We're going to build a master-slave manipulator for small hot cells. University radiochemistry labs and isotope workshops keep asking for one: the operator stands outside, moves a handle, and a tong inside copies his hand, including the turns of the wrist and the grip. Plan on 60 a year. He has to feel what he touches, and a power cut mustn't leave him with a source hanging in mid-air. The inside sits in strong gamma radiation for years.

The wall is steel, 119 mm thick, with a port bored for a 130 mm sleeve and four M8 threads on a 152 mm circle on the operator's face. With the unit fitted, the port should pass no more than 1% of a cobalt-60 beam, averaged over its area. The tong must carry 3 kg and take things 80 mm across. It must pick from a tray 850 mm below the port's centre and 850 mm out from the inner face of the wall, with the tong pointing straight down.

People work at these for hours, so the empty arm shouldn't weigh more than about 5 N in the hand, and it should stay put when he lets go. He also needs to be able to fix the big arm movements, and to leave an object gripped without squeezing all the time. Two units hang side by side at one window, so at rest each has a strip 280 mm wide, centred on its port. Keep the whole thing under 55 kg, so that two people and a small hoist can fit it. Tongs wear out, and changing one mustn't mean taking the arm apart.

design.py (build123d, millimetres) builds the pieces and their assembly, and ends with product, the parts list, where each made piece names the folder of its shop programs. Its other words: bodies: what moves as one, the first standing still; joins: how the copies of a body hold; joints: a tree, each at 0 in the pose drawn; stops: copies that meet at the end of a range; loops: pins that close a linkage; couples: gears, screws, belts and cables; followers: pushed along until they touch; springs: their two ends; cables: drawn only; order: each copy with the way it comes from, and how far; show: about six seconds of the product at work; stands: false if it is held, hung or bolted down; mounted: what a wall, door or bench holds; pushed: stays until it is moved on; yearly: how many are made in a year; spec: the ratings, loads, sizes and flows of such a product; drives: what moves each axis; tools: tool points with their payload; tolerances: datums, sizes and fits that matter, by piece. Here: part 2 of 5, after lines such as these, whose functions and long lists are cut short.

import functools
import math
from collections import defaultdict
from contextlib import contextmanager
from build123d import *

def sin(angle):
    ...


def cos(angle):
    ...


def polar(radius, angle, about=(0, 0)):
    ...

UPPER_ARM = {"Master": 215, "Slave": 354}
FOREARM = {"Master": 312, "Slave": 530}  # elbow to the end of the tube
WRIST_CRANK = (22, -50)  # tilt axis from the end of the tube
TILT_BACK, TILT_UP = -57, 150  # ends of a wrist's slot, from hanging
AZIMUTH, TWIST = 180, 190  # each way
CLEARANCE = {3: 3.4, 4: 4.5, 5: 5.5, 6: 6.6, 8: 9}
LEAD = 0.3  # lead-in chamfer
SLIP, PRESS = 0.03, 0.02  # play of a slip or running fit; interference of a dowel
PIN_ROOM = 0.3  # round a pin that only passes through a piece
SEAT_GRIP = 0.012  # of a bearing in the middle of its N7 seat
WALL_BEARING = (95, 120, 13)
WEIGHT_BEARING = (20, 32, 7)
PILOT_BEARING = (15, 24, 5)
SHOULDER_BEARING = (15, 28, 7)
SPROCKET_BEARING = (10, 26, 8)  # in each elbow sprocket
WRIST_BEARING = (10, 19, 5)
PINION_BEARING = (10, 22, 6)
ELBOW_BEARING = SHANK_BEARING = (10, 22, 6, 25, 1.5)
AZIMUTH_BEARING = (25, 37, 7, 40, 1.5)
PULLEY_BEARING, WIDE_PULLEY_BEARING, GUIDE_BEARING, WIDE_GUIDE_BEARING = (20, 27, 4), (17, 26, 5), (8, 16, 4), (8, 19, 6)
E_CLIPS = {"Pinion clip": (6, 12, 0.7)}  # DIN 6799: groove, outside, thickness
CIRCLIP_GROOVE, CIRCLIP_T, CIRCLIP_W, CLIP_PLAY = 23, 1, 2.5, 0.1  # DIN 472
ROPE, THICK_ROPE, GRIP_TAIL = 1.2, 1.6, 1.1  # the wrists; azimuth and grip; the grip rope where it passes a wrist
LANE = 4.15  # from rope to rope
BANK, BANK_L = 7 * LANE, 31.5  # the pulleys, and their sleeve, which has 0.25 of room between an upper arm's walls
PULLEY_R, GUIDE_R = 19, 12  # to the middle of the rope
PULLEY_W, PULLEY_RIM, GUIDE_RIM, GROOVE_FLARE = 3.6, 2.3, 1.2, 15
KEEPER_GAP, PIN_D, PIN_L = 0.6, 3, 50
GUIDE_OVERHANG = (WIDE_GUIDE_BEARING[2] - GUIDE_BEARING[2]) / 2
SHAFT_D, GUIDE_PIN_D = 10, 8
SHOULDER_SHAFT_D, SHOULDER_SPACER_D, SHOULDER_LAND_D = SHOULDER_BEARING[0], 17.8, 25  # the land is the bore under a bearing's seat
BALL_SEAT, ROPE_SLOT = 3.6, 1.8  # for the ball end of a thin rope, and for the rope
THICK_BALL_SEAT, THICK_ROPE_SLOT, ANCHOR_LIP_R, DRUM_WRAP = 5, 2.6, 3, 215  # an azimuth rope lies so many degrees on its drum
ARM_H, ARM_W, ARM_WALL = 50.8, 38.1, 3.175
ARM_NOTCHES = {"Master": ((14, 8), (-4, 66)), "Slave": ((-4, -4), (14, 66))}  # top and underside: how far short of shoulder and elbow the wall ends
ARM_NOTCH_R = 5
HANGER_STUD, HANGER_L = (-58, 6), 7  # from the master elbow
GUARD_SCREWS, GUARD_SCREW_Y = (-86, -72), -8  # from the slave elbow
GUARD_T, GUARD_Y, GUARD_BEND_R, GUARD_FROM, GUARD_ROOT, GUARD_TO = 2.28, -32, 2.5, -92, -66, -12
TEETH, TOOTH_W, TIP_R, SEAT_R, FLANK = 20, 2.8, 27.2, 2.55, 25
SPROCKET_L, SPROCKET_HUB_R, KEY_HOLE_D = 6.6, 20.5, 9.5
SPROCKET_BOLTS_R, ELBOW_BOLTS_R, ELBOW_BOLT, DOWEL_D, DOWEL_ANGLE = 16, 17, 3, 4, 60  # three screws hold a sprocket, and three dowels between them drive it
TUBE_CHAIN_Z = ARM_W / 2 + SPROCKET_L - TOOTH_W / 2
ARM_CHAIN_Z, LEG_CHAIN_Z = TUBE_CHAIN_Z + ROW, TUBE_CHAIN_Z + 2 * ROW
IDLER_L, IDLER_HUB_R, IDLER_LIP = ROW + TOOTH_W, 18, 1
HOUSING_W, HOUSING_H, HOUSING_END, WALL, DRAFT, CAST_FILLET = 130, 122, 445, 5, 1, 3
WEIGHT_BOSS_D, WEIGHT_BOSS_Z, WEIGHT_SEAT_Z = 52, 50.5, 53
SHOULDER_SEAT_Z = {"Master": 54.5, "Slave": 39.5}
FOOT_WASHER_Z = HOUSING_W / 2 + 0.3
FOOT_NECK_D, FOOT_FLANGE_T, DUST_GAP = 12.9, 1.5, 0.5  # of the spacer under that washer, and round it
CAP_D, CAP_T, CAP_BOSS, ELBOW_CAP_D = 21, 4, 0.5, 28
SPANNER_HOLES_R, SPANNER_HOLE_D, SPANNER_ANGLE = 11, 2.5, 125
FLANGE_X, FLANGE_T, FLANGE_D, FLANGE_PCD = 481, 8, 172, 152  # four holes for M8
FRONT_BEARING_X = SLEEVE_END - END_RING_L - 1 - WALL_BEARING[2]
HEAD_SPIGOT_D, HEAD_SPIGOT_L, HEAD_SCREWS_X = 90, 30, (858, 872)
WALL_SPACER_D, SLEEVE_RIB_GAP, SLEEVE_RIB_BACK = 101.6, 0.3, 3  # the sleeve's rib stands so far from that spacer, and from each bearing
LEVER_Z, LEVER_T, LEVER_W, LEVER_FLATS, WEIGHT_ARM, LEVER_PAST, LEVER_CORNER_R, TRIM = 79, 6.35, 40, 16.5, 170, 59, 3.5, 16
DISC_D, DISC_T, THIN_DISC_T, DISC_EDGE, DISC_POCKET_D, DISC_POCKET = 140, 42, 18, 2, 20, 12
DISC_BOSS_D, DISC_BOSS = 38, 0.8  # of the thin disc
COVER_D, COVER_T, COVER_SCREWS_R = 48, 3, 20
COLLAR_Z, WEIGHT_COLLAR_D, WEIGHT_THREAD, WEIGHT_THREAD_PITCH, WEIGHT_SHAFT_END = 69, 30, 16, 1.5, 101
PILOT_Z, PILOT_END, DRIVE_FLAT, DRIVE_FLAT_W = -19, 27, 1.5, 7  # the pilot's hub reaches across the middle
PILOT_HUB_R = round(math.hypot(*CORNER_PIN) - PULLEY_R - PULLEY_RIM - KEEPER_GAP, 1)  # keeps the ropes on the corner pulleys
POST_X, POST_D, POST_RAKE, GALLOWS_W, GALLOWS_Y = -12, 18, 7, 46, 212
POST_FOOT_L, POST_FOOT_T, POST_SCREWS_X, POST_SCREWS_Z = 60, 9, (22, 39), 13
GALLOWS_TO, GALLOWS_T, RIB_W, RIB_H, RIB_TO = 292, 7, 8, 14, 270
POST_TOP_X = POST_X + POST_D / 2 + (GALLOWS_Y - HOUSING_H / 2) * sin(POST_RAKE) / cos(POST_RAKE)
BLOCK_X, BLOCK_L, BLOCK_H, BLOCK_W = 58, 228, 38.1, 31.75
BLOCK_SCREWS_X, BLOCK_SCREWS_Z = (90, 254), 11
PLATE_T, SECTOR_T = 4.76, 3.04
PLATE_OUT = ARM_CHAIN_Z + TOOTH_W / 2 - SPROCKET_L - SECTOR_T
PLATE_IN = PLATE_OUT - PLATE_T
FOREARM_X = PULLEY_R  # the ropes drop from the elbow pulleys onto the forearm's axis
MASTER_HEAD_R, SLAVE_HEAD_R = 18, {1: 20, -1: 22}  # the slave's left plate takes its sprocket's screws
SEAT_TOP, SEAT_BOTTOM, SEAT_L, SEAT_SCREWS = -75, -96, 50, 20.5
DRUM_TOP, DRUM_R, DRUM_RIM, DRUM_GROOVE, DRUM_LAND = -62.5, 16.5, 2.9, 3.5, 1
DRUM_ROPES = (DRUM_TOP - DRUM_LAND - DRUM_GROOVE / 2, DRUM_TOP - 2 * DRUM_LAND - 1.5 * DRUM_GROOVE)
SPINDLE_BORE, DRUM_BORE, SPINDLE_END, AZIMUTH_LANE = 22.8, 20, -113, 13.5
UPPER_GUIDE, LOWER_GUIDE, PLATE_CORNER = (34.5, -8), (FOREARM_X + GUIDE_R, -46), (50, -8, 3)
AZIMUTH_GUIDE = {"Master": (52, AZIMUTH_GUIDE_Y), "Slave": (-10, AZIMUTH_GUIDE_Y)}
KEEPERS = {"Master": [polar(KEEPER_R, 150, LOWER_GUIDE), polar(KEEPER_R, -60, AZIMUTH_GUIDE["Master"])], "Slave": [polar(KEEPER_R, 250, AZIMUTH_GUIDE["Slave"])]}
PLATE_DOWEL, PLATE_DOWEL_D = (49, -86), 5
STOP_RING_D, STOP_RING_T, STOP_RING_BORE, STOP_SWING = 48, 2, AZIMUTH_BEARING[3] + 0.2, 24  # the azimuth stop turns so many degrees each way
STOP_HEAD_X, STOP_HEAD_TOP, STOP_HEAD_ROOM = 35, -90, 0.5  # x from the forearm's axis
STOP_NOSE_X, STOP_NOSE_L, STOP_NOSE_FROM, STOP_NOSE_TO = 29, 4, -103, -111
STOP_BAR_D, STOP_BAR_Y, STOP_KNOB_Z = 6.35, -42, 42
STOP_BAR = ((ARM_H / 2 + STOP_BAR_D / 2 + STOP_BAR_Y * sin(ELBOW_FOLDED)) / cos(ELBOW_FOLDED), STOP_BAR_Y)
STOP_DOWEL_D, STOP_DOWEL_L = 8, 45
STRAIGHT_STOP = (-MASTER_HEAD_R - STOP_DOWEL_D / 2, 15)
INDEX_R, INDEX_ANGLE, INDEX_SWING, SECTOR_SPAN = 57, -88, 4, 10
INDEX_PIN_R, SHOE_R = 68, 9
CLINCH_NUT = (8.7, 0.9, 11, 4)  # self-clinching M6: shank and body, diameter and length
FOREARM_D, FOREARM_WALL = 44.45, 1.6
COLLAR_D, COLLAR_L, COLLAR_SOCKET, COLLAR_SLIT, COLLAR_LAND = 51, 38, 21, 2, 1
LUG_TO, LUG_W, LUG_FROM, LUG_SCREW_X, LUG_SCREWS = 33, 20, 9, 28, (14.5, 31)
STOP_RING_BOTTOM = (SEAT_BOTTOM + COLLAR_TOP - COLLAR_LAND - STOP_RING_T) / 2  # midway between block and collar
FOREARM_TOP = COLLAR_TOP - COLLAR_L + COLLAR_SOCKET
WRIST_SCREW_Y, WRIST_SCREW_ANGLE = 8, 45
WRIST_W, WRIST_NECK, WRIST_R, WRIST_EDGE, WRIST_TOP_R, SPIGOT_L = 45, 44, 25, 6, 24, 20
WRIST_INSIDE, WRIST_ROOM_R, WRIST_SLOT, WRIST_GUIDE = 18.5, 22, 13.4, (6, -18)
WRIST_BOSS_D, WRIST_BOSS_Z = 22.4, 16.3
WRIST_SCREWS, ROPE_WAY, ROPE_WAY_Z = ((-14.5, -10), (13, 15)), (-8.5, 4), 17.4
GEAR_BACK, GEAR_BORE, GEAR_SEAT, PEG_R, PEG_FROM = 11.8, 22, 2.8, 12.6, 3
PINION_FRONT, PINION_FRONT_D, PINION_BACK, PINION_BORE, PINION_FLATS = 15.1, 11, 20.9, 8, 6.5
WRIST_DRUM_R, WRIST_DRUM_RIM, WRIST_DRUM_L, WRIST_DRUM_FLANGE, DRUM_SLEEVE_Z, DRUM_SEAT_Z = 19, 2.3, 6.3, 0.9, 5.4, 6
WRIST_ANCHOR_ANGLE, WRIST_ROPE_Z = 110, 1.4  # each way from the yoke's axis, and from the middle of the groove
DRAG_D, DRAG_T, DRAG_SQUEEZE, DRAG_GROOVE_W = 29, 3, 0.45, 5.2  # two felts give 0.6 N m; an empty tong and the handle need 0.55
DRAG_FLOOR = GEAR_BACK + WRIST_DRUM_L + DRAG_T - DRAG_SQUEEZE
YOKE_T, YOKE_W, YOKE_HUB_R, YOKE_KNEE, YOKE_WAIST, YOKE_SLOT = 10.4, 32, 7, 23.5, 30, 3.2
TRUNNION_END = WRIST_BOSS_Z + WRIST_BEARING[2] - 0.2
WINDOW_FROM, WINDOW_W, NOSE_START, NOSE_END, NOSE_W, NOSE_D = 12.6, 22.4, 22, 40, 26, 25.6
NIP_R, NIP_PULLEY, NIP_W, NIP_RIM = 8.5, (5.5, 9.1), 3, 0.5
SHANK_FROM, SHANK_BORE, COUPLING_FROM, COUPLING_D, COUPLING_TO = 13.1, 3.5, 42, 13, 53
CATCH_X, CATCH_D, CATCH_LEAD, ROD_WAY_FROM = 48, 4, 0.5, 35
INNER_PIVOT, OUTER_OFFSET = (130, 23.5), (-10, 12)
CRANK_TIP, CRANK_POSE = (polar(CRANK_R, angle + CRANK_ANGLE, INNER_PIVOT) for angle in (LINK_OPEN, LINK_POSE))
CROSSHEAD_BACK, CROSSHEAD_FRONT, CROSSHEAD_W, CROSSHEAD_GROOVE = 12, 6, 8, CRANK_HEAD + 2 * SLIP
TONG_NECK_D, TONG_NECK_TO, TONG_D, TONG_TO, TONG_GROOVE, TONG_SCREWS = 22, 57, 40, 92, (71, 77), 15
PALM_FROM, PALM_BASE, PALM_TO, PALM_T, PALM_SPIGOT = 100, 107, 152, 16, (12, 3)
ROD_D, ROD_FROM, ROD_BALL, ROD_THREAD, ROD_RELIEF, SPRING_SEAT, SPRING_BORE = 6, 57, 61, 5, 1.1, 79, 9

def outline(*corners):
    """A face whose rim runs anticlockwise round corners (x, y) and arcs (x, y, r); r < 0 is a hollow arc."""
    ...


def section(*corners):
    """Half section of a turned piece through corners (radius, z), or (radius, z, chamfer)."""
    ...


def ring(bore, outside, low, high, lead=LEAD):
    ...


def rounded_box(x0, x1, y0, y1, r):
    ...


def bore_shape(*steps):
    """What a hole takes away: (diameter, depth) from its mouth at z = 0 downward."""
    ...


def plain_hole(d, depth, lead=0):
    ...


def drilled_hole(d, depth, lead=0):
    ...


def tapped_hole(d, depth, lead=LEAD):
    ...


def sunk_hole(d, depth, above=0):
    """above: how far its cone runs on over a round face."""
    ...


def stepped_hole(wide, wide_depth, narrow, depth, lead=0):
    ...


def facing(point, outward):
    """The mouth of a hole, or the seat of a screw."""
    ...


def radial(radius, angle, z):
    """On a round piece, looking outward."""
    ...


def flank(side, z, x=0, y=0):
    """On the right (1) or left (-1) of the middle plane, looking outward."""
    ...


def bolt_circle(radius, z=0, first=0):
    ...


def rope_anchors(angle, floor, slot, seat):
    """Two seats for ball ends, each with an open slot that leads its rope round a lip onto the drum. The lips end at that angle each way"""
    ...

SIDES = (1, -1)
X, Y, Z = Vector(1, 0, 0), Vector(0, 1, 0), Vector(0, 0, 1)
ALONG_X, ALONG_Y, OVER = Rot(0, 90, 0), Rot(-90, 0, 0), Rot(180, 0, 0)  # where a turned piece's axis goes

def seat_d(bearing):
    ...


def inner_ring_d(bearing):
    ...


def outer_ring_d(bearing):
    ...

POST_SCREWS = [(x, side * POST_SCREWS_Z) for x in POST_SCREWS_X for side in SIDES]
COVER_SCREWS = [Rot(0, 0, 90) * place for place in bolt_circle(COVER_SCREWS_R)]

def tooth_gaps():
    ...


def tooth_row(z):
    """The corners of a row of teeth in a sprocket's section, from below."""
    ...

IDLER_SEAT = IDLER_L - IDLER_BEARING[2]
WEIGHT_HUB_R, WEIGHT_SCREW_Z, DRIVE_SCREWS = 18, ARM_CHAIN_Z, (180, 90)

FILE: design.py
WEIGHT_BORE_R, WEIGHT_FACE_Z = (WEIGHT_BEARING[0] + SLIP) / 2, TUBE_CHAIN_Z - TOOTH_W / 2


def weight_sprocket(inner_end):
    """Joins the leg chain to the tube chain and to a weight shaft."""
    rows, half, nose = (TUBE_CHAIN_Z, LEG_CHAIN_Z), TOOTH_W / 2, inner_ring_d(WEIGHT_BEARING) / 2
    with BuildPart() as part:
        revolve(section(*inner_end, *tooth_row(rows[0]), (WEIGHT_HUB_R, rows[0] + half), (WEIGHT_HUB_R, rows[1] - half), *tooth_row(rows[1]),
                        (nose, rows[1] + half), (nose, WEIGHT_SEAT_Z, LEAD), (WEIGHT_BORE_R, WEIGHT_SEAT_Z, LEAD)), Axis.Z)
        extrude(Sketch(tooth_gaps()), amount=WEIGHT_SEAT_Z, dir=Z, mode=Mode.SUBTRACT)
        with Locations(*[radial(WEIGHT_HUB_R, angle, WEIGHT_SCREW_Z) for angle in DRIVE_SCREWS]):
            add(plain_hole(6, 10), mode=Mode.SUBTRACT)
    return part.part


def make_weight_sprocket():
    """The elbow's. Its long hub holds the two pilot bearings far apart, as they carry the bending of both weight shafts."""
    seat = seat_d(PILOT_BEARING) / 2
    return weight_sprocket([(WEIGHT_BORE_R, PILOT_END), (seat, PILOT_END), (seat, PILOT_Z, LEAD), (PILOT_HUB_R, PILOT_Z, 0.5), (PILOT_HUB_R, WEIGHT_FACE_Z)])


def make_short_weight_sprocket():
    """The shoulder's"""
    return weight_sprocket([(WEIGHT_BORE_R, WEIGHT_FACE_Z, LEAD)])


def weight_shaft(inner_end):
    """Carries a weight lever on two flats; z as in the housing."""
    r, seat_end = WEIGHT_BEARING[0] / 2, LEVER_Z + LEVER_T - 0.35
    nose, collar, thread = inner_ring_d(WEIGHT_BEARING) / 2, WEIGHT_COLLAR_D / 2, WEIGHT_THREAD / 2
    shoulder = WEIGHT_SEAT_Z + WEIGHT_BEARING[2]
    with BuildPart() as part:
        revolve(section(*inner_end, (r, shoulder), (nose, shoulder), (nose, COLLAR_Z), (collar, COLLAR_Z, 0.5), (collar, LEVER_Z, 0.5), (r - 0.1, LEVER_Z),
                        (r - 0.1, seat_end, LEAD), (thread - 1.1, seat_end), (thread - 1.1, seat_end + 3), (thread, seat_end + 3), (thread, WEIGHT_SHAFT_END, 1.2),
                        (0, WEIGHT_SHAFT_END)), Axis.Z)
        with Locations(*[(0, side * (LEVER_FLATS / 2 + 3), LEVER_Z + LEVER_T / 2) for side in SIDES]):
            Box(2 * r + 2, 6, LEVER_T, mode=Mode.SUBTRACT)
        with Locations(*[radial(r + 3 - DRIVE_FLAT, angle, WEIGHT_SCREW_Z) for angle in DRIVE_SCREWS]):
            Box(DRIVE_FLAT_W, 2 * r, 6, mode=Mode.SUBTRACT)
    return part.part


def make_shoulder_weight_shaft():
    """Its pilot runs in the elbow's weight sprocket"""
    pilot, step = PILOT_BEARING[0] / 2, inner_ring_d(PILOT_BEARING) / 2
    return weight_shaft([(0, -PILOT_END), (pilot, -PILOT_END, 0.5), (pilot, -PILOT_Z), (step, -PILOT_Z), (step, 2 - PILOT_Z), (WEIGHT_BEARING[0] / 2, 2 - PILOT_Z, 0.5)])


def make_elbow_weight_shaft():
    return weight_shaft([(0, PILOT_END + 0.5), (WEIGHT_BEARING[0] / 2, PILOT_END + 0.5, 0.5)])


def make_bearing_cover():
    depth, spigot = WEIGHT_SEAT_Z + WEIGHT_BEARING[2] - HOUSING_W / 2, WEIGHT_BEARING[1] / 2 - SLIP
    with BuildPart() as part:
        revolve(section((outer_ring_d(WEIGHT_BEARING) / 2, depth), (spigot, depth, LEAD), (spigot, 0), (COVER_D / 2, 0), (COVER_D / 2, COVER_T, 0.5),
                        (12.5, COVER_T, LEAD), (12.5, 0), (outer_ring_d(WEIGHT_BEARING) / 2, 0)), Axis.Z)
        with Locations(*[Pos(0, 0, COVER_T) * place for place in COVER_SCREWS]):
            add(sunk_hole(3, COVER_T), mode=Mode.SUBTRACT)
    return part.part


def clip_groove(clip, z):
    groove, outside, thickness = E_CLIPS[clip]
    return section((groove / 2, z), (outside / 2, z), (outside / 2, z + thickness + CLIP_PLAY), (groove / 2, z + thickness + CLIP_PLAY))


def tapped_pin(d, low, high, thread, depth):
    """A hardened and ground pin; it may have a thread in each end."""
    with BuildPart() as part:
        revolve(section((0, low), (d / 2, low, LEAD), (d / 2, high, LEAD), (0, high)), Axis.Z)
        if thread:
            with Locations(Pos(0, 0, high), Pos(0, 0, low) * OVER):
                add(tapped_hole(thread, depth, 0.2), mode=Mode.SUBTRACT)
    return part.part


FOOT_BEARING_END = SHOULDER_SEAT_Z["Master"] + SHOULDER_BEARING[2]
SHAFT_END = {"Master": FOOT_WASHER_Z - 0.1, "Slave": SHOULDER_SEAT_Z["Slave"] + SHOULDER_BEARING[2] - 0.1}  # a little short, so that the end screws clamp the stack
FOOT_SHAFT_STEP = FOOT_BEARING_END - 0.5
ELBOW_STACK = {1: PLATE_IN + ELBOW_BEARING[2] - ELBOW_BEARING[4], -1: ARM_CHAIN_Z + TOOTH_W / 2}


def make_master_shoulder_shaft():
    """Hardened and ground."""
    end = SHAFT_END["Master"]
    with BuildPart() as part:
        revolve(section((0, -end), (SHAFT_D / 2, -end, LEAD), (SHAFT_D / 2, -FOOT_SHAFT_STEP, 0.5), (SHOULDER_SHAFT_D / 2, -FOOT_SHAFT_STEP, LEAD),
                        (SHOULDER_SHAFT_D / 2, FOOT_SHAFT_STEP, LEAD), (SHAFT_D / 2, FOOT_SHAFT_STEP, 0.5), (SHAFT_D / 2, end, LEAD), (0, end)), Axis.Z)
        with Locations(*[flank(side, end) for side in SIDES]):
            add(tapped_hole(5, 10, 0.2), mode=Mode.SUBTRACT)
    return part.part


def make_slave_shoulder_shaft():
    return tapped_pin(SHOULDER_SHAFT_D, -SHAFT_END["Slave"], SHAFT_END["Slave"], 5, 10)


def make_elbow_pin():
    """Stands still in the upper arm's walls, which so take the pull of the ropes."""
    return tapped_pin(SHAFT_D, 0.1 - ELBOW_STACK[-1], ELBOW_STACK[1] - 0.1, 5, 10)


def make_corner_pin():
    return tapped_pin(SHAFT_D, -HOUSING_W / 2, HOUSING_W / 2, 5, 11)


def make_head_pin():
    """Shut in by the through tube"""
    return tapped_pin(SHAFT_D, 0.7 - HEAD_SPIGOT_D / 2, HEAD_SPIGOT_D / 2 - 0.7, 0, 0)


def make_guide_pin():
    return tapped_pin(GUIDE_PIN_D, -PLATE_IN, PLATE_IN, 5, 9)


def make_wrist_guide_pin():
    """Also dowels the wrist halves"""
    return tapped_pin(GUIDE_PIN_D, -WRIST_INSIDE - 2.3, WRIST_INSIDE + 2.3, 0, 0)


def end_cap(d, bearing):
    """Its boss bears on the bearing's inner ring alone."""
    boss_r = inner_ring_d(bearing) / 2
    with BuildPart() as part:
        revolve(section((0, 0), (boss_r, 0), (boss_r, CAP_BOSS), (d / 2, CAP_BOSS), (d / 2, CAP_T, 0.8), (0, CAP_T)), Axis.Z)
        with Locations((0, 0, CAP_T)):
            add(sunk_hole(5, CAP_T), mode=Mode.SUBTRACT)
    return part.part


def make_shaft_cap():
    return end_cap(CAP_D, SPROCKET_BEARING)


def make_shoulder_cap():
    return end_cap(CAP_D, SHOULDER_BEARING)


def make_elbow_cap():
    """A pin spanner holds it while its screw is tightened."""
    with BuildPart() as part:
        add(end_cap(ELBOW_CAP_D, ELBOW_BEARING))
        with Locations(*[(*polar(side * SPANNER_HOLES_R, SPANNER_ANGLE), CAP_T) for side in SIDES]):
            add(drilled_hole(SPANNER_HOLE_D, 2), mode=Mode.SUBTRACT)
    return part.part


def make_dust_ring():
    """Pressed in over a bearing of the master's shoulder, flush with the housing."""
    outside, land, top = (SHOULDER_BEARING[1] + PRESS) / 2, outer_ring_d(SHOULDER_BEARING) / 2, HOUSING_W / 2 - FOOT_BEARING_END
    bore, recess = (FOOT_NECK_D + DUST_GAP) / 2, FOOT_FLANGE_T + DUST_GAP
    with BuildPart() as part:
        revolve(section((bore, recess), (land, recess), (land, 0), (outside, 0, LEAD), (outside, top), (bore, top)), Axis.Z)
    return part.part


def make_foot_end_spacer():
    """Its flange bears on the bearing's inner ring, and its neck passes the dust ring"""
    bore, neck, flange, length = (SHAFT_D + 0.1) / 2, FOOT_NECK_D / 2, SHOULDER_SPACER_D / 2, FOOT_WASHER_Z - FOOT_BEARING_END
    with BuildPart() as part:
        revolve(section((bore, 0, 0.2), (flange, 0, 0.2), (flange, FOOT_FLANGE_T), (neck, FOOT_FLANGE_T), (neck, length, 0.2), (bore, length, 0.2)), Axis.Z)
    return part.part


IDLER_Z = {"Master": ARM_CHAIN_Z - TOOTH_W / 2, "Slave": TUBE_CHAIN_Z - TOOTH_W / 2}
DRIVE_Z = {"Master": LEG_CHAIN_Z + TOOTH_W / 2 - SPROCKET_L, "Slave": ARM_W / 2}
WRIST_LANES = (WRIST_INSIDE - 1.5 * LANE - 0.05, WRIST_INSIDE - 0.5 * LANE - 0.05)
SPACERS = {  # bore, outside, length
    "Wall bearing spacer": (WALL_BEARING[0], WALL_SPACER_D, FRONT_BEARING_X - FLANGE_X - WALL_BEARING[2]),
    "Azimuth spacer": (AZIMUTH_BEARING[0], 28.5, SEAT_TOP - SEAT_BOTTOM - 2 * (AZIMUTH_BEARING[2] - AZIMUTH_BEARING[4])),
    "Shank spacer": (SHANK_BEARING[0], 12.9, NOSE_END + SHANK_BEARING[4] - SHANK_BEARING[2] - NOSE_START - PINION_BEARING[2]),
    "Foot spacer": (SHOULDER_SHAFT_D, SHOULDER_SPACER_D, SHOULDER_SEAT_Z["Master"] - IDLER_Z["Master"] - IDLER_L),
    "Master idler spacer": (SHOULDER_SHAFT_D, SHOULDER_SPACER_D, IDLER_Z["Master"] + IDLER_SEAT - ARM_W / 2),
    "Slave idler spacer": (SHOULDER_SHAFT_D, SHOULDER_SPACER_D, IDLER_Z["Slave"] + IDLER_SEAT - ARM_W / 2),
    "Long head spacer": (SHOULDER_SHAFT_D, SHOULDER_SPACER_D, SHOULDER_SEAT_Z["Slave"] - DRIVE_Z["Slave"] - SPROCKET_L),
    "Short head spacer": (SHOULDER_SHAFT_D, SHOULDER_SPACER_D, SHOULDER_SEAT_Z["Slave"] - IDLER_Z["Slave"] - IDLER_L),
    "Pilot spacer": (PILOT_BEARING[0], 17.8, PILOT_END - PILOT_Z - 2 * PILOT_BEARING[2]),
    "Upper guide spacer": (GUIDE_PIN_D, 10.5, PLATE_IN - BANK / 2 - 2 * GUIDE_OVERHANG),
    "Lower guide spacer": (GUIDE_PIN_D, 10.5, PLATE_IN - 2.5 * LANE),
    "Azimuth guide spacer": (GUIDE_PIN_D, 10.5, PLATE_IN - AZIMUTH_LANE - LANE / 2),
    "Middle guide spacer": (GUIDE_PIN_D, 10.5, 2 * AZIMUTH_LANE - LANE - 4 * GUIDE_OVERHANG),
    "Wrist guide spacer": (GUIDE_PIN_D, 10.5, WRIST_LANES[0] - LANE),
    "Hanger sleeve": (3.1, 6, HANGER_L),
    "Tong post": (3.2, 7, PALM_FROM - TONG_TO),
}


def make_spacer(name):
    bore, outside, length = SPACERS[name]
    with BuildPart() as part:
        revolve(ring(bore + 0.1, outside, 0, length, 0.2), Axis.Z)
    return part.part


def make_shoulder_hub():
    """Sets the master's shoulder sprocket out to the leg chain."""
    length = DRIVE_Z["Master"] - ARM_W / 2
    with BuildPart() as part:
        revolve(ring(SHOULDER_SHAFT_D + SLIP, 2 * SPROCKET_HUB_R, 0, length), Axis.Z)
        with Locations(*bolt_circle(SPROCKET_BOLTS_R, length)):
            add(plain_hole(CLEARANCE[4], length), mode=Mode.SUBTRACT)
        with Locations(*bolt_circle(SPROCKET_BOLTS_R, length, DOWEL_ANGLE)):
            add(plain_hole(DOWEL_D + SLIP, length), mode=Mode.SUBTRACT)
    return part.part


def bank_sleeve(shaft_d):
    """Carries seven joint pulleys, so that they go in and come out as one cartridge. The outer two are pressed on its ends and keep the others on"""
    bore, seat, step, end = (shaft_d + SLIP) / 2, PULLEY_BEARING[0] / 2, BANK / 2 - LANE, BANK_L / 2
    end_seat = (WIDE_PULLEY_BEARING[0] + SEAT_GRIP) / 2
    with BuildPart() as part:
        revolve(section((bore, -end, LEAD), (end_seat, -end, 0.5), (end_seat, -step), (seat, -step, 0.2),
                        (seat, step, 0.2), (end_seat, step), (end_seat, end, 0.5), (bore, end, LEAD)), Axis.Z)
    return part.part


def make_bank_sleeve():
    return bank_sleeve(SHAFT_D)


def make_shoulder_bank_sleeve():
    return bank_sleeve(SHOULDER_SHAFT_D)


def rope_pulley(pitch_r, bore, rim, width=PULLEY_W, rope=THICK_ROPE, lead=0.2):
    groove = rope / 2 + 0.1
    floor = pitch_r + 0.1
    flare = polar(rim + 1, GROOVE_FLARE, polar(groove, 90 + GROOVE_FLARE, (floor, 0)))
    with BuildPart() as part:
        revolve(section((bore / 2, -width / 2), (pitch_r + rim, -width / 2), (pitch_r + rim, width / 2), (bore / 2, width / 2, lead)), Axis.Z)
        revolve(Plane.XZ * outline((floor, 0, groove), (flare[0], -flare[1]), flare), Axis.Z, mode=Mode.SUBTRACT)
    return part.part


def make_joint_pulley():
    return rope_pulley(PULLEY_R, seat_d(PULLEY_BEARING), PULLEY_RIM)


def make_outer_joint_pulley():
    """A joint pulley on a stronger bearing, for the tight azimuth ropes"""
    return rope_pulley(PULLEY_R, seat_d(WIDE_PULLEY_BEARING), PULLEY_RIM)


def make_guide_pulley():
    return rope_pulley(GUIDE_R, seat_d(GUIDE_BEARING), GUIDE_RIM)


def make_azimuth_pulley():
    """A guide pulley on a larger bearing, for the tight azimuth ropes"""
    return rope_pulley(GUIDE_R, seat_d(WIDE_GUIDE_BEARING), GUIDE_RIM)


def make_yoke_pulley():
    """Two stand rim to rim, with the grip rope between them: it bends round one or the other, and cannot leave them."""
    return rope_pulley(NIP_R, PIN_D + SLIP, NIP_RIM, NIP_W, GRIP_TAIL)


# ==== Counterweights

def make_weight_lever():
    """Along x from its shaft; the slot trims the balance."""
    tip, r = WEIGHT_ARM + LEVER_PAST, LEVER_CORNER_R
    with BuildPart() as part:
        with BuildSketch():
            add(outline((tip - r, LEVER_W / 2 - r, r), (0, 0, LEVER_W / 2), (tip - r, r - LEVER_W / 2, r)))
            with BuildSketch(mode=Mode.SUBTRACT):
                Circle(WEIGHT_BEARING[0] / 2)
                Rectangle(LEVER_W, LEVER_FLATS + 0.2, mode=Mode.INTERSECT)
            with Locations((WEIGHT_ARM + TRIM / 2 - 2, 0)):
                SlotCenterToCenter(TRIM, CLEARANCE[8], mode=Mode.SUBTRACT)
        extrude(amount=LEVER_T)
    return part.part


def disc_blank():
    with BuildPart() as part:
        with Locations((0, 0, -DISC_T / 2)):
            Cylinder(DISC_D / 2, DISC_T)
        chamfer(part.edges().filter_by(GeomType.CIRCLE), DISC_EDGE / 2)
        with Locations(Pos(0, 0, -DISC_T) * OVER):
            add(stepped_hole(DISC_POCKET_D, DISC_POCKET, CLEARANCE[8], DISC_T), mode=Mode.SUBTRACT)
    return part.part


def make_disc_weight():
    """The lever lies flush in its groove."""
    with BuildPart() as part:
        add(disc_blank())
        extrude(rounded_box(-DISC_D, LEVER_PAST + 2.2, -LEVER_W / 2 - 0.2, LEVER_W / 2 + 0.2, LEVER_CORNER_R), amount=LEVER_T, dir=-Z, mode=Mode.SUBTRACT)
    return part.part


def make_thin_disc_weight():
    """Its boss bears on the lever alone, so that the screw clamps the lever between both discs"""
    top = DISC_BOSS + THIN_DISC_T
    with BuildPart() as part:
        revolve(section((0, 0), (DISC_BOSS_D / 2, 0), (DISC_BOSS_D / 2, DISC_BOSS), (DISC_D / 2, DISC_BOSS, DISC_EDGE / 2), (DISC_D / 2, top, DISC_EDGE), (0, top)), Axis.Z)
        with Locations(OVER):
            add(tapped_hole(8, 10.5, 0.5), mode=Mode.SUBTRACT)
    return part.part


def make_gallows_post():
    base, slope = HOUSING_H / 2, sin(POST_RAKE) / cos(POST_RAKE)
    foot_top, knee = base + POST_FOOT_T, 7
    haunch = (POST_TOP_X + POST_D / 2 - (knee + 1) * slope + knee / cos(POST_RAKE), GALLOWS_Y - knee - 1, -knee)
    with BuildPart() as part:
        extrude(outline(haunch, (haunch[0] + 1, GALLOWS_Y - 1), (haunch[0] + 1, GALLOWS_Y), (POST_TOP_X - POST_D / 2, GALLOWS_Y), (POST_X, base),
                        (POST_X + POST_FOOT_L, base), (POST_X + POST_FOOT_L, foot_top),
                        (POST_X + POST_D + (POST_FOOT_T + knee) * slope + knee / cos(POST_RAKE), foot_top + knee, -knee)), amount=GALLOWS_W / 2, both=True)
        with Locations(*[facing((x, base, z), -Y) for x, z in POST_SCREWS]):
            add(plain_hole(CLEARANCE[6], POST_FOOT_T + 1), mode=Mode.SUBTRACT)
        with Locations(*[facing((POST_TOP_X, GALLOWS_Y, side * POST_SCREWS_Z), Y) for side in SIDES]):
            add(tapped_hole(6, 15), mode=Mode.SUBTRACT)
    return part.part


GALLOWS_SCREWS = [(POST_TOP_X, side * POST_SCREWS_Z) for side in SIDES]
BLOCK_SCREWS = [(x, side * BLOCK_SCREWS_Z) for x in BLOCK_SCREWS_X for side in SIDES]


def make_gallows_arm():
    """A flange under a tapering rib."""
    rear, top = POST_TOP_X - POST_D / 2, GALLOWS_Y + GALLOWS_T
    with BuildPart() as part:
        extrude(outline((GALLOWS_TO, top), (rear, top), (rear, GALLOWS_Y), (GALLOWS_TO, GALLOWS_Y)), amount=GALLOWS_W / 2, both=True)
        extrude(outline((RIB_TO, top), (rear + 3, top + RIB_H - 3, 3), (rear, top)), amount=RIB_W / 2, both=True)
        for d, spots in ((6, GALLOWS_SCREWS), (5, BLOCK_SCREWS)):
            with Locations(*[facing((x, top, z), Y) for x, z in spots]):
                add(sunk_hole(d, GALLOWS_T), mode=Mode.SUBTRACT)
    return part.part


def make_block_weight():
    with BuildPart() as part:
        with Locations((BLOCK_X + BLOCK_L / 2, GALLOWS_Y - BLOCK_H / 2)):
            Box(BLOCK_L, BLOCK_H, BLOCK_W)
        with Locations(*[facing((x, GALLOWS_Y, z), Y) for x, z in BLOCK_SCREWS]):
            add(tapped_hole(5, 11), mode=Mode.SUBTRACT)
    return part.part


# ==== Upper arms and elbows

def upper_arm(arm, holes):
    """Box section along x from the shoulder; holes: (side, x from the elbow, y, diameter)."""
    length, inside = UPPER_ARM[arm], ARM_W / 2 - ARM_WALL
    with BuildPart() as part:
        extrude(outline((0, 0, ARM_H / 2), (length, 0, ARM_H / 2)), amount=ARM_W / 2, both=True)
        with Locations((length / 2, 0)):
            Box(length + 2 * ARM_H, ARM_H - 2 * ARM_WALL, 2 * inside, mode=Mode.SUBTRACT)
        for way, (at_shoulder, at_elbow) in zip((Y, -Y), ARM_NOTCHES[arm]):
            for x0, x1 in ((-ARM_H, at_shoulder), (length - at_elbow, length + ARM_H)):
                extrude(Plane.XZ * rounded_box(x0, x1, -inside, inside, ARM_NOTCH_R), amount=ARM_H, dir=way, mode=Mode.SUBTRACT)
        for x, d in ((0, SHOULDER_SHAFT_D), (length, SHAFT_D)):
            with Locations(*[flank(side, ARM_W / 2, x) for side in SIDES]):
                add(plain_hole(d + SLIP, ARM_WALL, LEAD), mode=Mode.SUBTRACT)
        with Locations(*bolt_circle(SPROCKET_BOLTS_R, ARM_W / 2, DOWEL_ANGLE)):
            add(plain_hole(DOWEL_D + SLIP, ARM_WALL), mode=Mode.SUBTRACT)
        with Locations(*[spot * OVER for spot in bolt_circle(SPROCKET_BOLTS_R, inside)]):  # the sprocket's screws
            add(sunk_hole(4, ARM_WALL), mode=Mode.SUBTRACT)
        with Locations(*bolt_circle(SPROCKET_BOLTS_R, -inside)):  # their way in
            add(plain_hole(KEY_HOLE_D, ARM_WALL), mode=Mode.SUBTRACT)
        for side, x, y, d in holes:
            with Locations(flank(side, ARM_W / 2, length + x, y)):
                add(plain_hole(d, ARM_WALL), mode=Mode.SUBTRACT)
    return part.part

def make_master_upper_arm():
    return upper_arm("Master", [(1, *HANGER_STUD, 3), *[(side, *STRAIGHT_STOP, STOP_DOWEL_D - PRESS) for side in SIDES]])


def make_slave_upper_arm():
    return upper_arm("Slave", [(-1, x, GUARD_SCREW_Y, 3) for x in GUARD_SCREWS])


GUARD_EDGE_Z, GUARD_FINGER_Z, GUARD_TOP = -ARM_CHAIN_Z - 6, -PLATE_OUT - SECTOR_T - 1, GUARD_SCREW_Y + 6


def make_chain_guard():
    """Keeps the slave's chain on its elbow sprocket; x from the elbow."""
    wall, r = -ARM_W / 2, GUARD_BEND_R
    with BuildPart() as part:
        extrude(Plane.YZ.offset(GUARD_FROM) * outline((GUARD_TOP, wall), (GUARD_Y - GUARD_T, wall), (GUARD_Y - GUARD_T, GUARD_EDGE_Z), (GUARD_Y, GUARD_EDGE_Z),
                                                      (GUARD_Y, wall - GUARD_T), (GUARD_TOP, wall - GUARD_T)), amount=GUARD_TO - GUARD_FROM, dir=X)
        corners = part.edges().filter_by(Axis.X).sort_by_distance(((GUARD_FROM + GUARD_TO) / 2, GUARD_Y - GUARD_T, wall))
        fillet(corners[0], r + GUARD_T)
        fillet(part.edges().filter_by(Axis.X).sort_by_distance(((GUARD_FROM + GUARD_TO) / 2, GUARD_Y, wall - GUARD_T))[0], r)
        with Locations((GUARD_ROOT, 0, GUARD_FINGER_Z)):
            Box(100, 100, 100, align=(Align.MIN, Align.CENTER, Align.MIN), mode=Mode.SUBTRACT)
        with Locations(*[(x, GUARD_SCREW_Y, wall) for x in GUARD_SCREWS]):
            add(plain_hole(CLEARANCE[3], GUARD_T), mode=Mode.SUBTRACT)
    return part.part


SEAT_Y = (SEAT_TOP + SEAT_BOTTOM) / 2
SEAT_HOLES = [(FOREARM_X + side * SEAT_SCREWS, SEAT_Y) for side in SIDES]
GUIDE_PINS = {"Master": [UPPER_GUIDE, LOWER_GUIDE, AZIMUTH_GUIDE["Master"]], "Slave": [AZIMUTH_GUIDE["Slave"]]}
INDEX_SCREW, INDEX_PIN = polar(INDEX_R, INDEX_ANGLE), polar(INDEX_PIN_R, INDEX_ANGLE)


def plate_outline(arm, side):
    low, head = SEAT_BOTTOM + 3, SLAVE_HEAD_R[side]
    if arm == "Slave":
        return outline((0, 0, head), (3 - SLAVE_HEAD_R[1], low, 3), (41, low, 3), (34, SEAT_TOP, 10))
    return outline((16, MASTER_HEAD_R - 4, 4), (0, 0, MASTER_HEAD_R), (-4, low, 3), (60, low, 3), (*AZIMUTH_GUIDE[arm], 12),
                   (64, -37, -10), PLATE_CORNER, (*UPPER_GUIDE, 11), (23, 6.5, -3))


def pin_hole(d, side):
    """A pin is pressed into the left plate, and the right plate slips over it."""
    return plain_hole(d + SLIP if side > 0 else d - PRESS, PLATE_T, LEAD)


def elbow_plate(arm, side, holes=(), keeper_hole=None):
    """holes: further ones, each a place and a shape."""
    with BuildPart() as part:
        extrude(Pos(0, 0, side * PLATE_IN) * plate_outline(arm, side), amount=PLATE_T, dir=Z * side)
        with Locations(flank(-side, -PLATE_IN)):
            add(plain_hole(seat_d(ELBOW_BEARING), PLATE_T, LEAD), mode=Mode.SUBTRACT)
        with Locations(*[flank(-side, -PLATE_IN, *spot) for spot in KEEPERS[arm]]):
            add(keeper_hole or pin_hole(PIN_D, side), mode=Mode.SUBTRACT)
        for d, spots in ((5, GUIDE_PINS[arm]), (4, SEAT_HOLES)):
            with Locations(*[flank(side, PLATE_OUT, *spot) for spot in spots]):
                add(sunk_hole(d, PLATE_T), mode=Mode.SUBTRACT)
        for place, hole in holes:
            with Locations(place):
                add(hole, mode=Mode.SUBTRACT)
    return part.part


def make_master_right_plate():
    """The dowel ahead of the block is its only close pin: the two keeper pins stand free in it."""
    return elbow_plate("Master", 1, [(flank(1, PLATE_OUT, *STOP_BAR), plain_hole(6.5, PLATE_T)), (flank(-1, -PLATE_IN, *PLATE_DOWEL), pin_hole(PLATE_DOWEL_D, 1))],
                       keeper_hole=plain_hole(PIN_D + PIN_ROOM, PLATE_T, LEAD))


def make_master_left_plate():
    return elbow_plate("Master", -1, [(flank(-1, PLATE_OUT, *STOP_BAR), plain_hole(5, PLATE_T)), (flank(-1, PLATE_OUT, *INDEX_SCREW), plain_hole(CLINCH_NUT[0], PLATE_T, LEAD)),
                                      (flank(-1, PLATE_OUT, *INDEX_PIN), plain_hole(PIN_D + SLIP, PLATE_T, LEAD)), (flank(1, -PLATE_IN, *PLATE_DOWEL), pin_hole(PLATE_DOWEL_D, -1))])


def make_slave_right_plate():
    return elbow_plate("Slave", 1)


def make_slave_left_plate():
    return elbow_plate("Slave", -1, [*[(spot, sunk_hole(ELBOW_BOLT, PLATE_T)) for spot in bolt_circle(ELBOW_BOLTS_R, -PLATE_IN)],
                                     *[(spot, plain_hole(DOWEL_D + SLIP, PLATE_T)) for spot in bolt_circle(ELBOW_BOLTS_R, -PLATE_IN, DOWEL_ANGLE)]])


def make_index_sector():
    """Carries the master's elbow sprocket. The shoe's pin drives it through one of three holes, and the knob holds the shoe down."""
    corners, ends = ([polar(radius, INDEX_ANGLE + side * angle) for side in SIDES] for radius, angle in ((INDEX_PIN_R - 4, SECTOR_SPAN), (INDEX_R, INDEX_SWING)))
    with BuildPart() as part:
        with BuildSketch():
            add(outline((0, 0, SPROCKET_HUB_R + 1), (*corners[1], 9), (*polar(INDEX_PIN_R - 24, INDEX_ANGLE), 29.5), (*corners[0], 9)))
            SlotArc(Edge.make_three_point_arc(ends[0], INDEX_SCREW, ends[1]), CLEARANCE[6], mode=Mode.SUBTRACT)
            Circle(SPROCKET_BEARING[1] / 2 + 0.2, mode=Mode.SUBTRACT)
            with Locations(KEEPERS["Master"][0]):  # lets a punch reach the keeper pin
                Circle(CLEARANCE[3] / 2, mode=Mode.SUBTRACT)
        extrude(amount=SECTOR_T)
        with Locations(*bolt_circle(ELBOW_BOLTS_R, SECTOR_T)):
            add(sunk_hole(ELBOW_BOLT, SECTOR_T), mode=Mode.SUBTRACT)
        with Locations(*bolt_circle(ELBOW_BOLTS_R, SECTOR_T, DOWEL_ANGLE)):
            add(plain_hole(DOWEL_D + SLIP, SECTOR_T), mode=Mode.SUBTRACT)
        with Locations(*[(*polar(INDEX_PIN_R, INDEX_ANGLE + k * INDEX_SWING), SECTOR_T) for k in (-1, 0, 1)]):
            add(plain_hole(PIN_D + SLIP, SECTOR_T), mode=Mode.SUBTRACT)
    return part.part


def make_index_shoe():
    """Lies under the index knob, and carries the index pin"""
    reach = INDEX_PIN_R - INDEX_R
    with BuildPart() as part:
        extrude(outline((0, 0, SHOE_R), (reach, 0, SHOE_R / 2)), amount=SECTOR_T)
        with Locations((0, 0, SECTOR_T)):
            add(plain_hole(CLEARANCE[6], SECTOR_T), mode=Mode.SUBTRACT)
        with Locations((reach, 0, SECTOR_T)):
            add(plain_hole(PIN_D - PRESS, SECTOR_T, LEAD), mode=Mode.SUBTRACT)
    return part.part


def make_sprocket_disc():
    """A spacer in the sector's place on the slave: the sprocket's dowels pass through it into the plate."""
    with BuildPart() as part:
        with BuildSketch():
            Circle(SPROCKET_HUB_R + 1)
            Circle(SPROCKET_BEARING[1] / 2 + 0.2, mode=Mode.SUBTRACT)
            with Locations(*bolt_circle(ELBOW_BOLTS_R)):
                Circle(CLEARANCE[ELBOW_BOLT] / 2, mode=Mode.SUBTRACT)
            with Locations(*bolt_circle(ELBOW_BOLTS_R, 0, DOWEL_ANGLE)):
                Circle((DOWEL_D + PIN_ROOM) / 2, mode=Mode.SUBTRACT)
        extrude(amount=SECTOR_T)
    return part.part


STOP_BAR_THREAD, STOP_BAR_RELIEF = 8, 1.5


def make_stop_bar():
    """The folding stop of the elbows; it lies in both plates, and its knob screws it into the left one."""
    r, thread = STOP_BAR_D / 2, 2.5
    with BuildPart() as part:
        revolve(section((0, 0.2 - PLATE_OUT), (thread, 0.2 - PLATE_OUT, 0.6), (thread, -PLATE_IN - STOP_BAR_RELIEF), (1.9, -PLATE_IN - STOP_BAR_RELIEF), (1.9, -PLATE_IN), (r, -PLATE_IN),
                        (r, STOP_KNOB_Z), (1.9, STOP_KNOB_Z), (1.9, STOP_KNOB_Z + STOP_BAR_RELIEF), (thread, STOP_KNOB_Z + STOP_BAR_RELIEF), (thread, STOP_KNOB_Z + STOP_BAR_THREAD, 0.6),
                        (0, STOP_KNOB_Z + STOP_BAR_THREAD)), Axis.Z)
    return part.part


def make_elbow_block():
    """Seat of the azimuth bearings."""
    with BuildPart() as part:
        with Locations((FOREARM_X, SEAT_Y)):
            Box(SEAT_L, SEAT_TOP - SEAT_BOTTOM, 2 * PLATE_IN)
        for y, way in ((SEAT_TOP, Y), (SEAT_BOTTOM, -Y)):
            with Locations(facing((FOREARM_X, y, 0), way)):
                add(plain_hole(seat_d(AZIMUTH_BEARING), SEAT_TOP - SEAT_BOTTOM, LEAD), mode=Mode.SUBTRACT)
        with Locations(*[flank(side, PLATE_IN, *spot) for side in SIDES for spot in SEAT_HOLES]):
            add(tapped_hole(4, 8.5), mode=Mode.SUBTRACT)
    return part.part


# ==== Forearms; z up along the forearm, heights from the elbow pin

SPINDLE_ANCHORS = rope_anchors(DRUM_WRAP - 270, DRUM_R - THICK_ROPE / 2, THICK_ROPE_SLOT, THICK_BALL_SEAT)
SPINDLE_ANCHOR_DEPTH = 2 * (DRUM_LAND + DRUM_GROOVE)


def spindle_blank():
    rim, floor, nose = DRUM_R + DRUM_RIM, DRUM_R - THICK_ROPE / 2, inner_ring_d(AZIMUTH_BEARING) / 2
    bearing_top, r = SEAT_TOP + AZIMUTH_BEARING[4], AZIMUTH_BEARING[0] / 2
    grooves = [corner for y in DRUM_ROPES[::-1] for corner in ((rim, y - DRUM_GROOVE / 2), (floor, y - DRUM_GROOVE / 2), (floor, y + DRUM_GROOVE / 2), (rim, y + DRUM_GROOVE / 2))]
    under = DRUM_TOP - 3 * DRUM_LAND - 2 * DRUM_GROOVE
    with BuildPart() as part:
        revolve(section((SPINDLE_BORE / 2, SPINDLE_END, LEAD), (r, SPINDLE_END, 0.5), (r, bearing_top), (nose, bearing_top), (nose, under), (rim, under), *grooves,
                        (rim, DRUM_TOP), (DRUM_BORE / 2, DRUM_TOP, LEAD), (DRUM_BORE / 2, under), (SPINDLE_BORE / 2, under - 3)), Axis.Z)
    return part.part


def make_spindle():
    """Hollow, with the two-groove azimuth drum on top"""
    with BuildPart() as part:
        add(spindle_blank())
        extrude(Pos(0, 0, DRUM_TOP) * SPINDLE_ANCHORS, amount=SPINDLE_ANCHOR_DEPTH, dir=-Z, mode=Mode.SUBTRACT)
    return part.part


def make_collar():
    """Slit clamp that joins the forearm tube to the spindle; z from its top."""
    nose, top = inner_ring_d(AZIMUTH_BEARING) / 2, -COLLAR_LAND
    root = math.sqrt((COLLAR_D / 2 + 5.1) ** 2 - (LUG_W / 2 + 5) ** 2)
    with BuildPart() as part:
        revolve(section((0, -COLLAR_L), (COLLAR_D / 2, -COLLAR_L), (COLLAR_D / 2, top), (nose, top), (nose, 0), (0, 0)), Axis.Z)
        extrude(Pos(0, 0, -LUG_FROM) * outline((0, 0, COLLAR_D / 2), (-root, LUG_W / 2 + 5, -5), (2 - LUG_TO, LUG_W / 2 - 2, 2), (2 - LUG_TO, 2 - LUG_W / 2, 2), (-root, -LUG_W / 2 - 5, -5)),
                amount=COLLAR_L - LUG_FROM, dir=-Z)
        with Locations(Pos(0, 0, -COLLAR_L) * OVER):
            add(stepped_hole(FOREARM_D + 0.05, COLLAR_SOCKET, AZIMUTH_BEARING[0] + 0.02, COLLAR_L, 0.5), mode=Mode.SUBTRACT)
        with Locations((-LUG_TO, 0, -COLLAR_L / 2)):
            Box(2 * LUG_TO, COLLAR_SLIT, COLLAR_L, mode=Mode.SUBTRACT)
        with Locations(*[facing((-LUG_SCREW_X, LUG_W / 2 + 5, -z), Y) for z in LUG_SCREWS]):
            add(bore_shape((7.5, 0), (7.5, 9), (CLEARANCE[4], 9), (CLEARANCE[4], 5 + LUG_W / 2), (4, 5 + LUG_W / 2), (4, 10 + LUG_W)), mode=Mode.SUBTRACT)
    return part.part


def make_azimuth_stop():
    """A drag ring, which turns on the bearing's flange between the master's elbow block and collar.
    The collar's lug carries its nose along until its head meets a plate, so that the forearm makes one full turn and no more."""
    ahead = (Align.MIN, Align.CENTER)
    with BuildPart() as part:
        with BuildSketch(Plane.XY.offset(STOP_NOSE_FROM)) as head:
            Rectangle(STOP_HEAD_X, 2 * PLATE_IN, align=ahead)
            for side in SIDES:
                with Locations(Rot(0, 0, side * STOP_SWING) * Pos(SEAT_L / 2 + STOP_HEAD_ROOM, 0)):
                    Rectangle(STOP_HEAD_X, 2 * PLATE_IN, align=ahead, mode=Mode.INTERSECT)
        extrude(amount=STOP_HEAD_TOP - STOP_NOSE_FROM)
        with BuildSketch(Plane.XY.offset(STOP_NOSE_TO)):
            with Locations((STOP_NOSE_X, 0)):
                Rectangle(STOP_NOSE_L, LUG_W, align=ahead)
            for side in SIDES:
                Rectangle(2 * STOP_HEAD_X, LUG_W, rotation=side * STOP_SWING, align=ahead, mode=Mode.SUBTRACT)
        extrude(amount=STOP_NOSE_FROM - STOP_NOSE_TO)
        corners = head.vertices().sort_by(Axis.X)[1:].sort_by(Axis.Y)
        with BuildSketch(Plane.XY.offset(STOP_RING_BOTTOM)):
            add(outline((0, 0, STOP_RING_D / 2), *[(corner.X, corner.Y) for corner in corners]))
            Circle(STOP_RING_BORE / 2, mode=Mode.SUBTRACT)
        extrude(amount=STOP_RING_T)
    return part.part


WRIST_SCREW_ANGLES = (180 + WRIST_SCREW_ANGLE, WRIST_SCREW_ANGLE)


def forearm_tube(arm):
    """z from its lower end."""
    with BuildPart() as part:
        with BuildSketch():
            Circle(FOREARM_D / 2)
            Circle(FOREARM_D / 2 - FOREARM_WALL, mode=Mode.SUBTRACT)
        extrude(amount=FOREARM[arm] + FOREARM_TOP)
        with Locations(*[radial(FOREARM_D / 2, angle, WRIST_SCREW_Y) for angle in WRIST_SCREW_ANGLES]):
            add(plain_hole(3.1, 3), mode=Mode.SUBTRACT)
    return part.part


def make_master_forearm():
    return forearm_tube("Master")


def make_slave_forearm():
    return forearm_tube("Slave")


# ==== Wrists

SPIGOT_D = FOREARM_D - 2 * FOREARM_WALL - 0.25


def on_yoke(tilt, along, across):
    """A point of the yoke in the wrist's coordinates."""
    return polar(across, tilt, polar(along, tilt - 90, WRIST_CRANK))


def wrist_half(side):
    """Cranked shell on a half spigot. The ends of its slot are the tilt stops."""
    neck, way = WRIST_NECK / 2, Z * side
    taper = (NOSE_W - YOKE_W) / 2 / (YOKE_WAIST - YOKE_KNEE)
    front_stop = [on_yoke(TILT_UP, s, YOKE_W / 2 + (s - YOKE_KNEE) * taper) for s in (45, 17)]
    back_stop = [on_yoke(TILT_BACK, s, -YOKE_W / 2) for s in (8, 45)]
    with BuildPart() as part:
        extrude(outline((neck, 0), (-neck, 0), (12 - neck, -8, 12), (*WRIST_CRANK, WRIST_R), (neck + 14, -12, -14)), amount=WRIST_W / 2, dir=way)
        fillet([e for e in part.edges() if abs(e.center().Z) > WRIST_W / 2 - 0.01 and e.center().Y < -0.01], WRIST_EDGE)
        revolve(ALONG_Y * section((WRIST_TOP_R, 0), (WRIST_TOP_R + 8, -8), (WRIST_TOP_R + 8, 0)), Axis.Y, mode=Mode.SUBTRACT)
        revolve(Rot(0, -90 + 90 * side, 0) * Rot(-90, 0, 0) * section((0, 0), (SPIGOT_D / 2, 0), (SPIGOT_D / 2, SPIGOT_L, 0.8), (0, SPIGOT_L)), Axis.Y, -180)
        extrude(outline((*WRIST_GUIDE, GUIDE_R + 2), (*WRIST_CRANK, WRIST_ROOM_R), (27, -23.5, -4.9)), amount=WRIST_INSIDE, dir=way, mode=Mode.SUBTRACT)
        extrude(rounded_box(*ROPE_WAY, WRIST_GUIDE[1] - 4, SPIGOT_L + 10, 4), amount=ROPE_WAY_Z, dir=way, mode=Mode.SUBTRACT)
        extrude(outline(*front_stop, *back_stop, (0, -110), (90, -90)), amount=WRIST_SLOT, dir=way, mode=Mode.SUBTRACT)
        with Locations(flank(side, DRAG_FLOOR, *WRIST_CRANK)):  # the groove for a felt, and in it the boss of the tilt bearing
            add(plain_hole(WRIST_BOSS_D + 2 * DRAG_GROOVE_W, DRAG_FLOOR - WRIST_INSIDE), mode=Mode.SUBTRACT)
            Cylinder(WRIST_BOSS_D / 2, DRAG_FLOOR - WRIST_BOSS_Z, align=(Align.CENTER, Align.CENTER, Align.MAX))
        with Locations(flank(-side, -WRIST_BOSS_Z, *WRIST_CRANK)):
            add(stepped_hole(seat_d(WRIST_BEARING), WRIST_BEARING[2], outer_ring_d(WRIST_BEARING), WRIST_BEARING[2] + 0.3, 0.2), mode=Mode.SUBTRACT)
        with Locations(flank(-side, -WRIST_INSIDE, *WRIST_GUIDE)):
            add(plain_hole(GUIDE_PIN_D + 0.02, 2.5, 0.2), mode=Mode.SUBTRACT)
        with Locations(ALONG_Y * radial(SPIGOT_D / 2, WRIST_SCREW_ANGLES[side < 0], WRIST_SCREW_Y)):
            add(plain_hole(3, 11) if side > 0 else tapped_hole(3, 6, 0), mode=Mode.SUBTRACT)
        for spot in WRIST_SCREWS:
            if side > 0:
                with Locations(flank(-1, 0, *spot)):
                    add(tapped_hole(3, 7.5), mode=Mode.SUBTRACT)
            else:
                with Locations(flank(-1, WRIST_W / 2, *spot)):
                    add(stepped_hole(6.2, WRIST_W / 2 - 10, CLEARANCE[3], WRIST_W / 2), mode=Mode.SUBTRACT)
    return part.part


def make_right_wrist_half():
    return wrist_half(1)


def make_left_wrist_half():
    return wrist_half(-1)


CIRCLIP_X, NIP_SLOT_END = NOSE_START + PINION_BEARING[2], NIP_PULLEY[0] + NIP_R + NIP_RIM + 0.3


def make_yoke():
    """Along x from the tilt axis: two trunnions, cheeks for the grip pulleys, a window for the pinion, a nose for the shank.
    The cheeks' rear edges are the twist stops: the bevels' pegs meet them."""
    w, nose, stop = YOKE_W / 2, NOSE_W / 2, 180 - TWIST / 2
    corner = (((w - 1.5) * cos(stop) + PIN_D / 2 + 1.5) / sin(stop), w - 1.5, 1.5)
    hollow = (*polar(PIN_D / 2 - 3.5, stop - 90, polar(YOKE_HUB_R + 3.5, stop)), -3.5)
    half = [(YOKE_WAIST, nose, 0), (YOKE_KNEE, w, 0), corner, hollow]
    with BuildPart() as part:
        extrude(outline(*half, (0, 0, YOKE_HUB_R), *[(x, -y, r) for x, y, r in half[::-1]]), amount=nose, both=True)
        with Locations(*[(NOSE_START - 20, 0, side * (YOKE_T / 2 + 5)) for side in SIDES]):
            Box(40, 40, 10, mode=Mode.SUBTRACT)
        revolve(section((0, -TRUNNION_END), (SHAFT_D / 2, -TRUNNION_END, LEAD), (SHAFT_D / 2, TRUNNION_END, LEAD), (0, TRUNNION_END)), Axis.Z)
        with BuildSketch(Plane.YZ.offset(YOKE_WAIST)):
            Circle(NOSE_D / 2)
        extrude(amount=NOSE_END - YOKE_WAIST)
        extrude(rounded_box(WINDOW_FROM, NOSE_START, -WINDOW_W / 2, WINDOW_W / 2, 2.6), amount=nose, both=True, mode=Mode.SUBTRACT)
        with Locations((NIP_SLOT_END - 15, 0)):
            Box(30, 40, YOKE_SLOT, mode=Mode.SUBTRACT)
        with Locations(facing((NOSE_END, 0, 0), X)):
            add(plain_hole(seat_d(SHANK_BEARING), NOSE_END - NOSE_START + 2, LEAD), mode=Mode.SUBTRACT)
        with Locations(facing((CIRCLIP_X + CIRCLIP_T + CLIP_PLAY, 0, 0), X)):
            add(plain_hole(CIRCLIP_GROOVE, CIRCLIP_T + CLIP_PLAY), mode=Mode.SUBTRACT)
        with Locations(*[(NIP_PULLEY[0], side * NIP_PULLEY[1], YOKE_T / 2) for side in SIDES]):
            add(plain_hole(PIN_D - PRESS, YOKE_T), mode=Mode.SUBTRACT)
    return part.part


WRIST_ANCHORS = rope_anchors(WRIST_ANCHOR_ANGLE, WRIST_DRUM_R - ROPE / 2, ROPE_SLOT, BALL_SEAT)


def wrist_drum_blank():
    seat, land, hub, recess = seat_d(WRIST_BEARING) / 2, outer_ring_d(WRIST_BEARING) / 2, (GEAR_BORE + PRESS) / 2, WRIST_BOSS_D / 2 + 0.3
    floor, rim, f = WRIST_DRUM_R - ROPE / 2, WRIST_DRUM_R + WRIST_DRUM_RIM, WRIST_DRUM_FLANGE
    low, high, seat_end = GEAR_BACK, GEAR_BACK + WRIST_DRUM_L, DRUM_SEAT_Z + 2 * WRIST_BEARING[2]
    with BuildPart() as part:
        revolve(section((land, DRUM_SLEEVE_Z), (hub - 0.1, DRUM_SLEEVE_Z, LEAD), (hub - 0.1, low - GEAR_SEAT - 0.5), (hub, low - GEAR_SEAT), (hub, low),
                        (rim, low), (rim, low + f), (floor, low + f), (floor, high - f), (rim, high - f), (rim, high),
                        (recess, high), (recess, seat_end), (seat, seat_end, LEAD), (seat, DRUM_SEAT_Z), (land, DRUM_SEAT_Z)), Axis.Z)
    return part.part


def make_wrist_drum():
    """Runs on two bearings and carries a side bevel, which its peg keys; one rope winds on as the other winds off. z from the wrist's middle"""
    with BuildPart() as part:
        add(wrist_drum_blank())
        extrude(Pos(0, 0, GEAR_BACK + WRIST_DRUM_FLANGE) * WRIST_ANCHORS, amount=WRIST_DRUM_L, dir=Z, mode=Mode.SUBTRACT)
        with Locations(flank(-1, -GEAR_BACK, -PEG_R)):
            add(plain_hole(PIN_D - PRESS, WRIST_DRUM_L), mode=Mode.SUBTRACT)
    return part.part


PINION_CLIP_X, PINION_SEAT_END = PINION_FRONT - E_CLIPS["Pinion clip"][2], NOSE_START + 0.1


def make_shank():
    """Hollow for the grip rope and the tail of the pull rod; z from the tilt axis. Two flats drive the pinion."""
    r, shoulder, end, coupling = SHANK_BEARING[0] / 2, NOSE_END + SHANK_BEARING[4], (PINION_BORE - SLIP / 2) / 2, (COUPLING_D - SLIP) / 2
    with BuildPart() as part:
        revolve(section((0, SHANK_FROM), (end, SHANK_FROM, LEAD), (end, PINION_SEAT_END), (r, PINION_SEAT_END, LEAD), (r, shoulder), (coupling, shoulder),
                        (coupling, COUPLING_TO, 0.5), (0, COUPLING_TO)), Axis.Z)
        revolve(clip_groove("Pinion clip", PINION_CLIP_X - CLIP_PLAY), Axis.Z, mode=Mode.SUBTRACT)
        with Locations(Pos(0, 0, SHANK_FROM) * OVER):
            add(plain_hole(SHANK_BORE, COUPLING_TO - SHANK_FROM, LEAD), mode=Mode.SUBTRACT)
        with Locations((0, 0, COUPLING_TO)):
            add(drilled_hole(ROD_D + 0.2, COUPLING_TO - ROD_WAY_FROM, 0.5), mode=Mode.SUBTRACT)
        with Locations(*[(side * ((PINION_FLATS - SLIP / 2) / 2 + 2), 0, PINION_SEAT_END) for side in SIDES]):
            Box(4, PINION_BORE, PINION_SEAT_END, align=(Align.CENTER, Align.CENTER, Align.MAX), mode=Mode.SUBTRACT)
        with Locations(*[radial(coupling, angle, CATCH_X) for angle in (0, 180)]):
            add(plain_hole(CATCH_D + SLIP, coupling, CATCH_LEAD), mode=Mode.SUBTRACT)
    return part.part


# ==== Tong; x from the tilt axis, y across the jaws

OUTER_PIVOT = (INNER_PIVOT[0] + OUTER_OFFSET[0], INNER_PIVOT[1] + OUTER_OFFSET[1])
STOP_PIN_X = CRANK_TIP[0] + CROSSHEAD_FRONT + PIN_D / 2
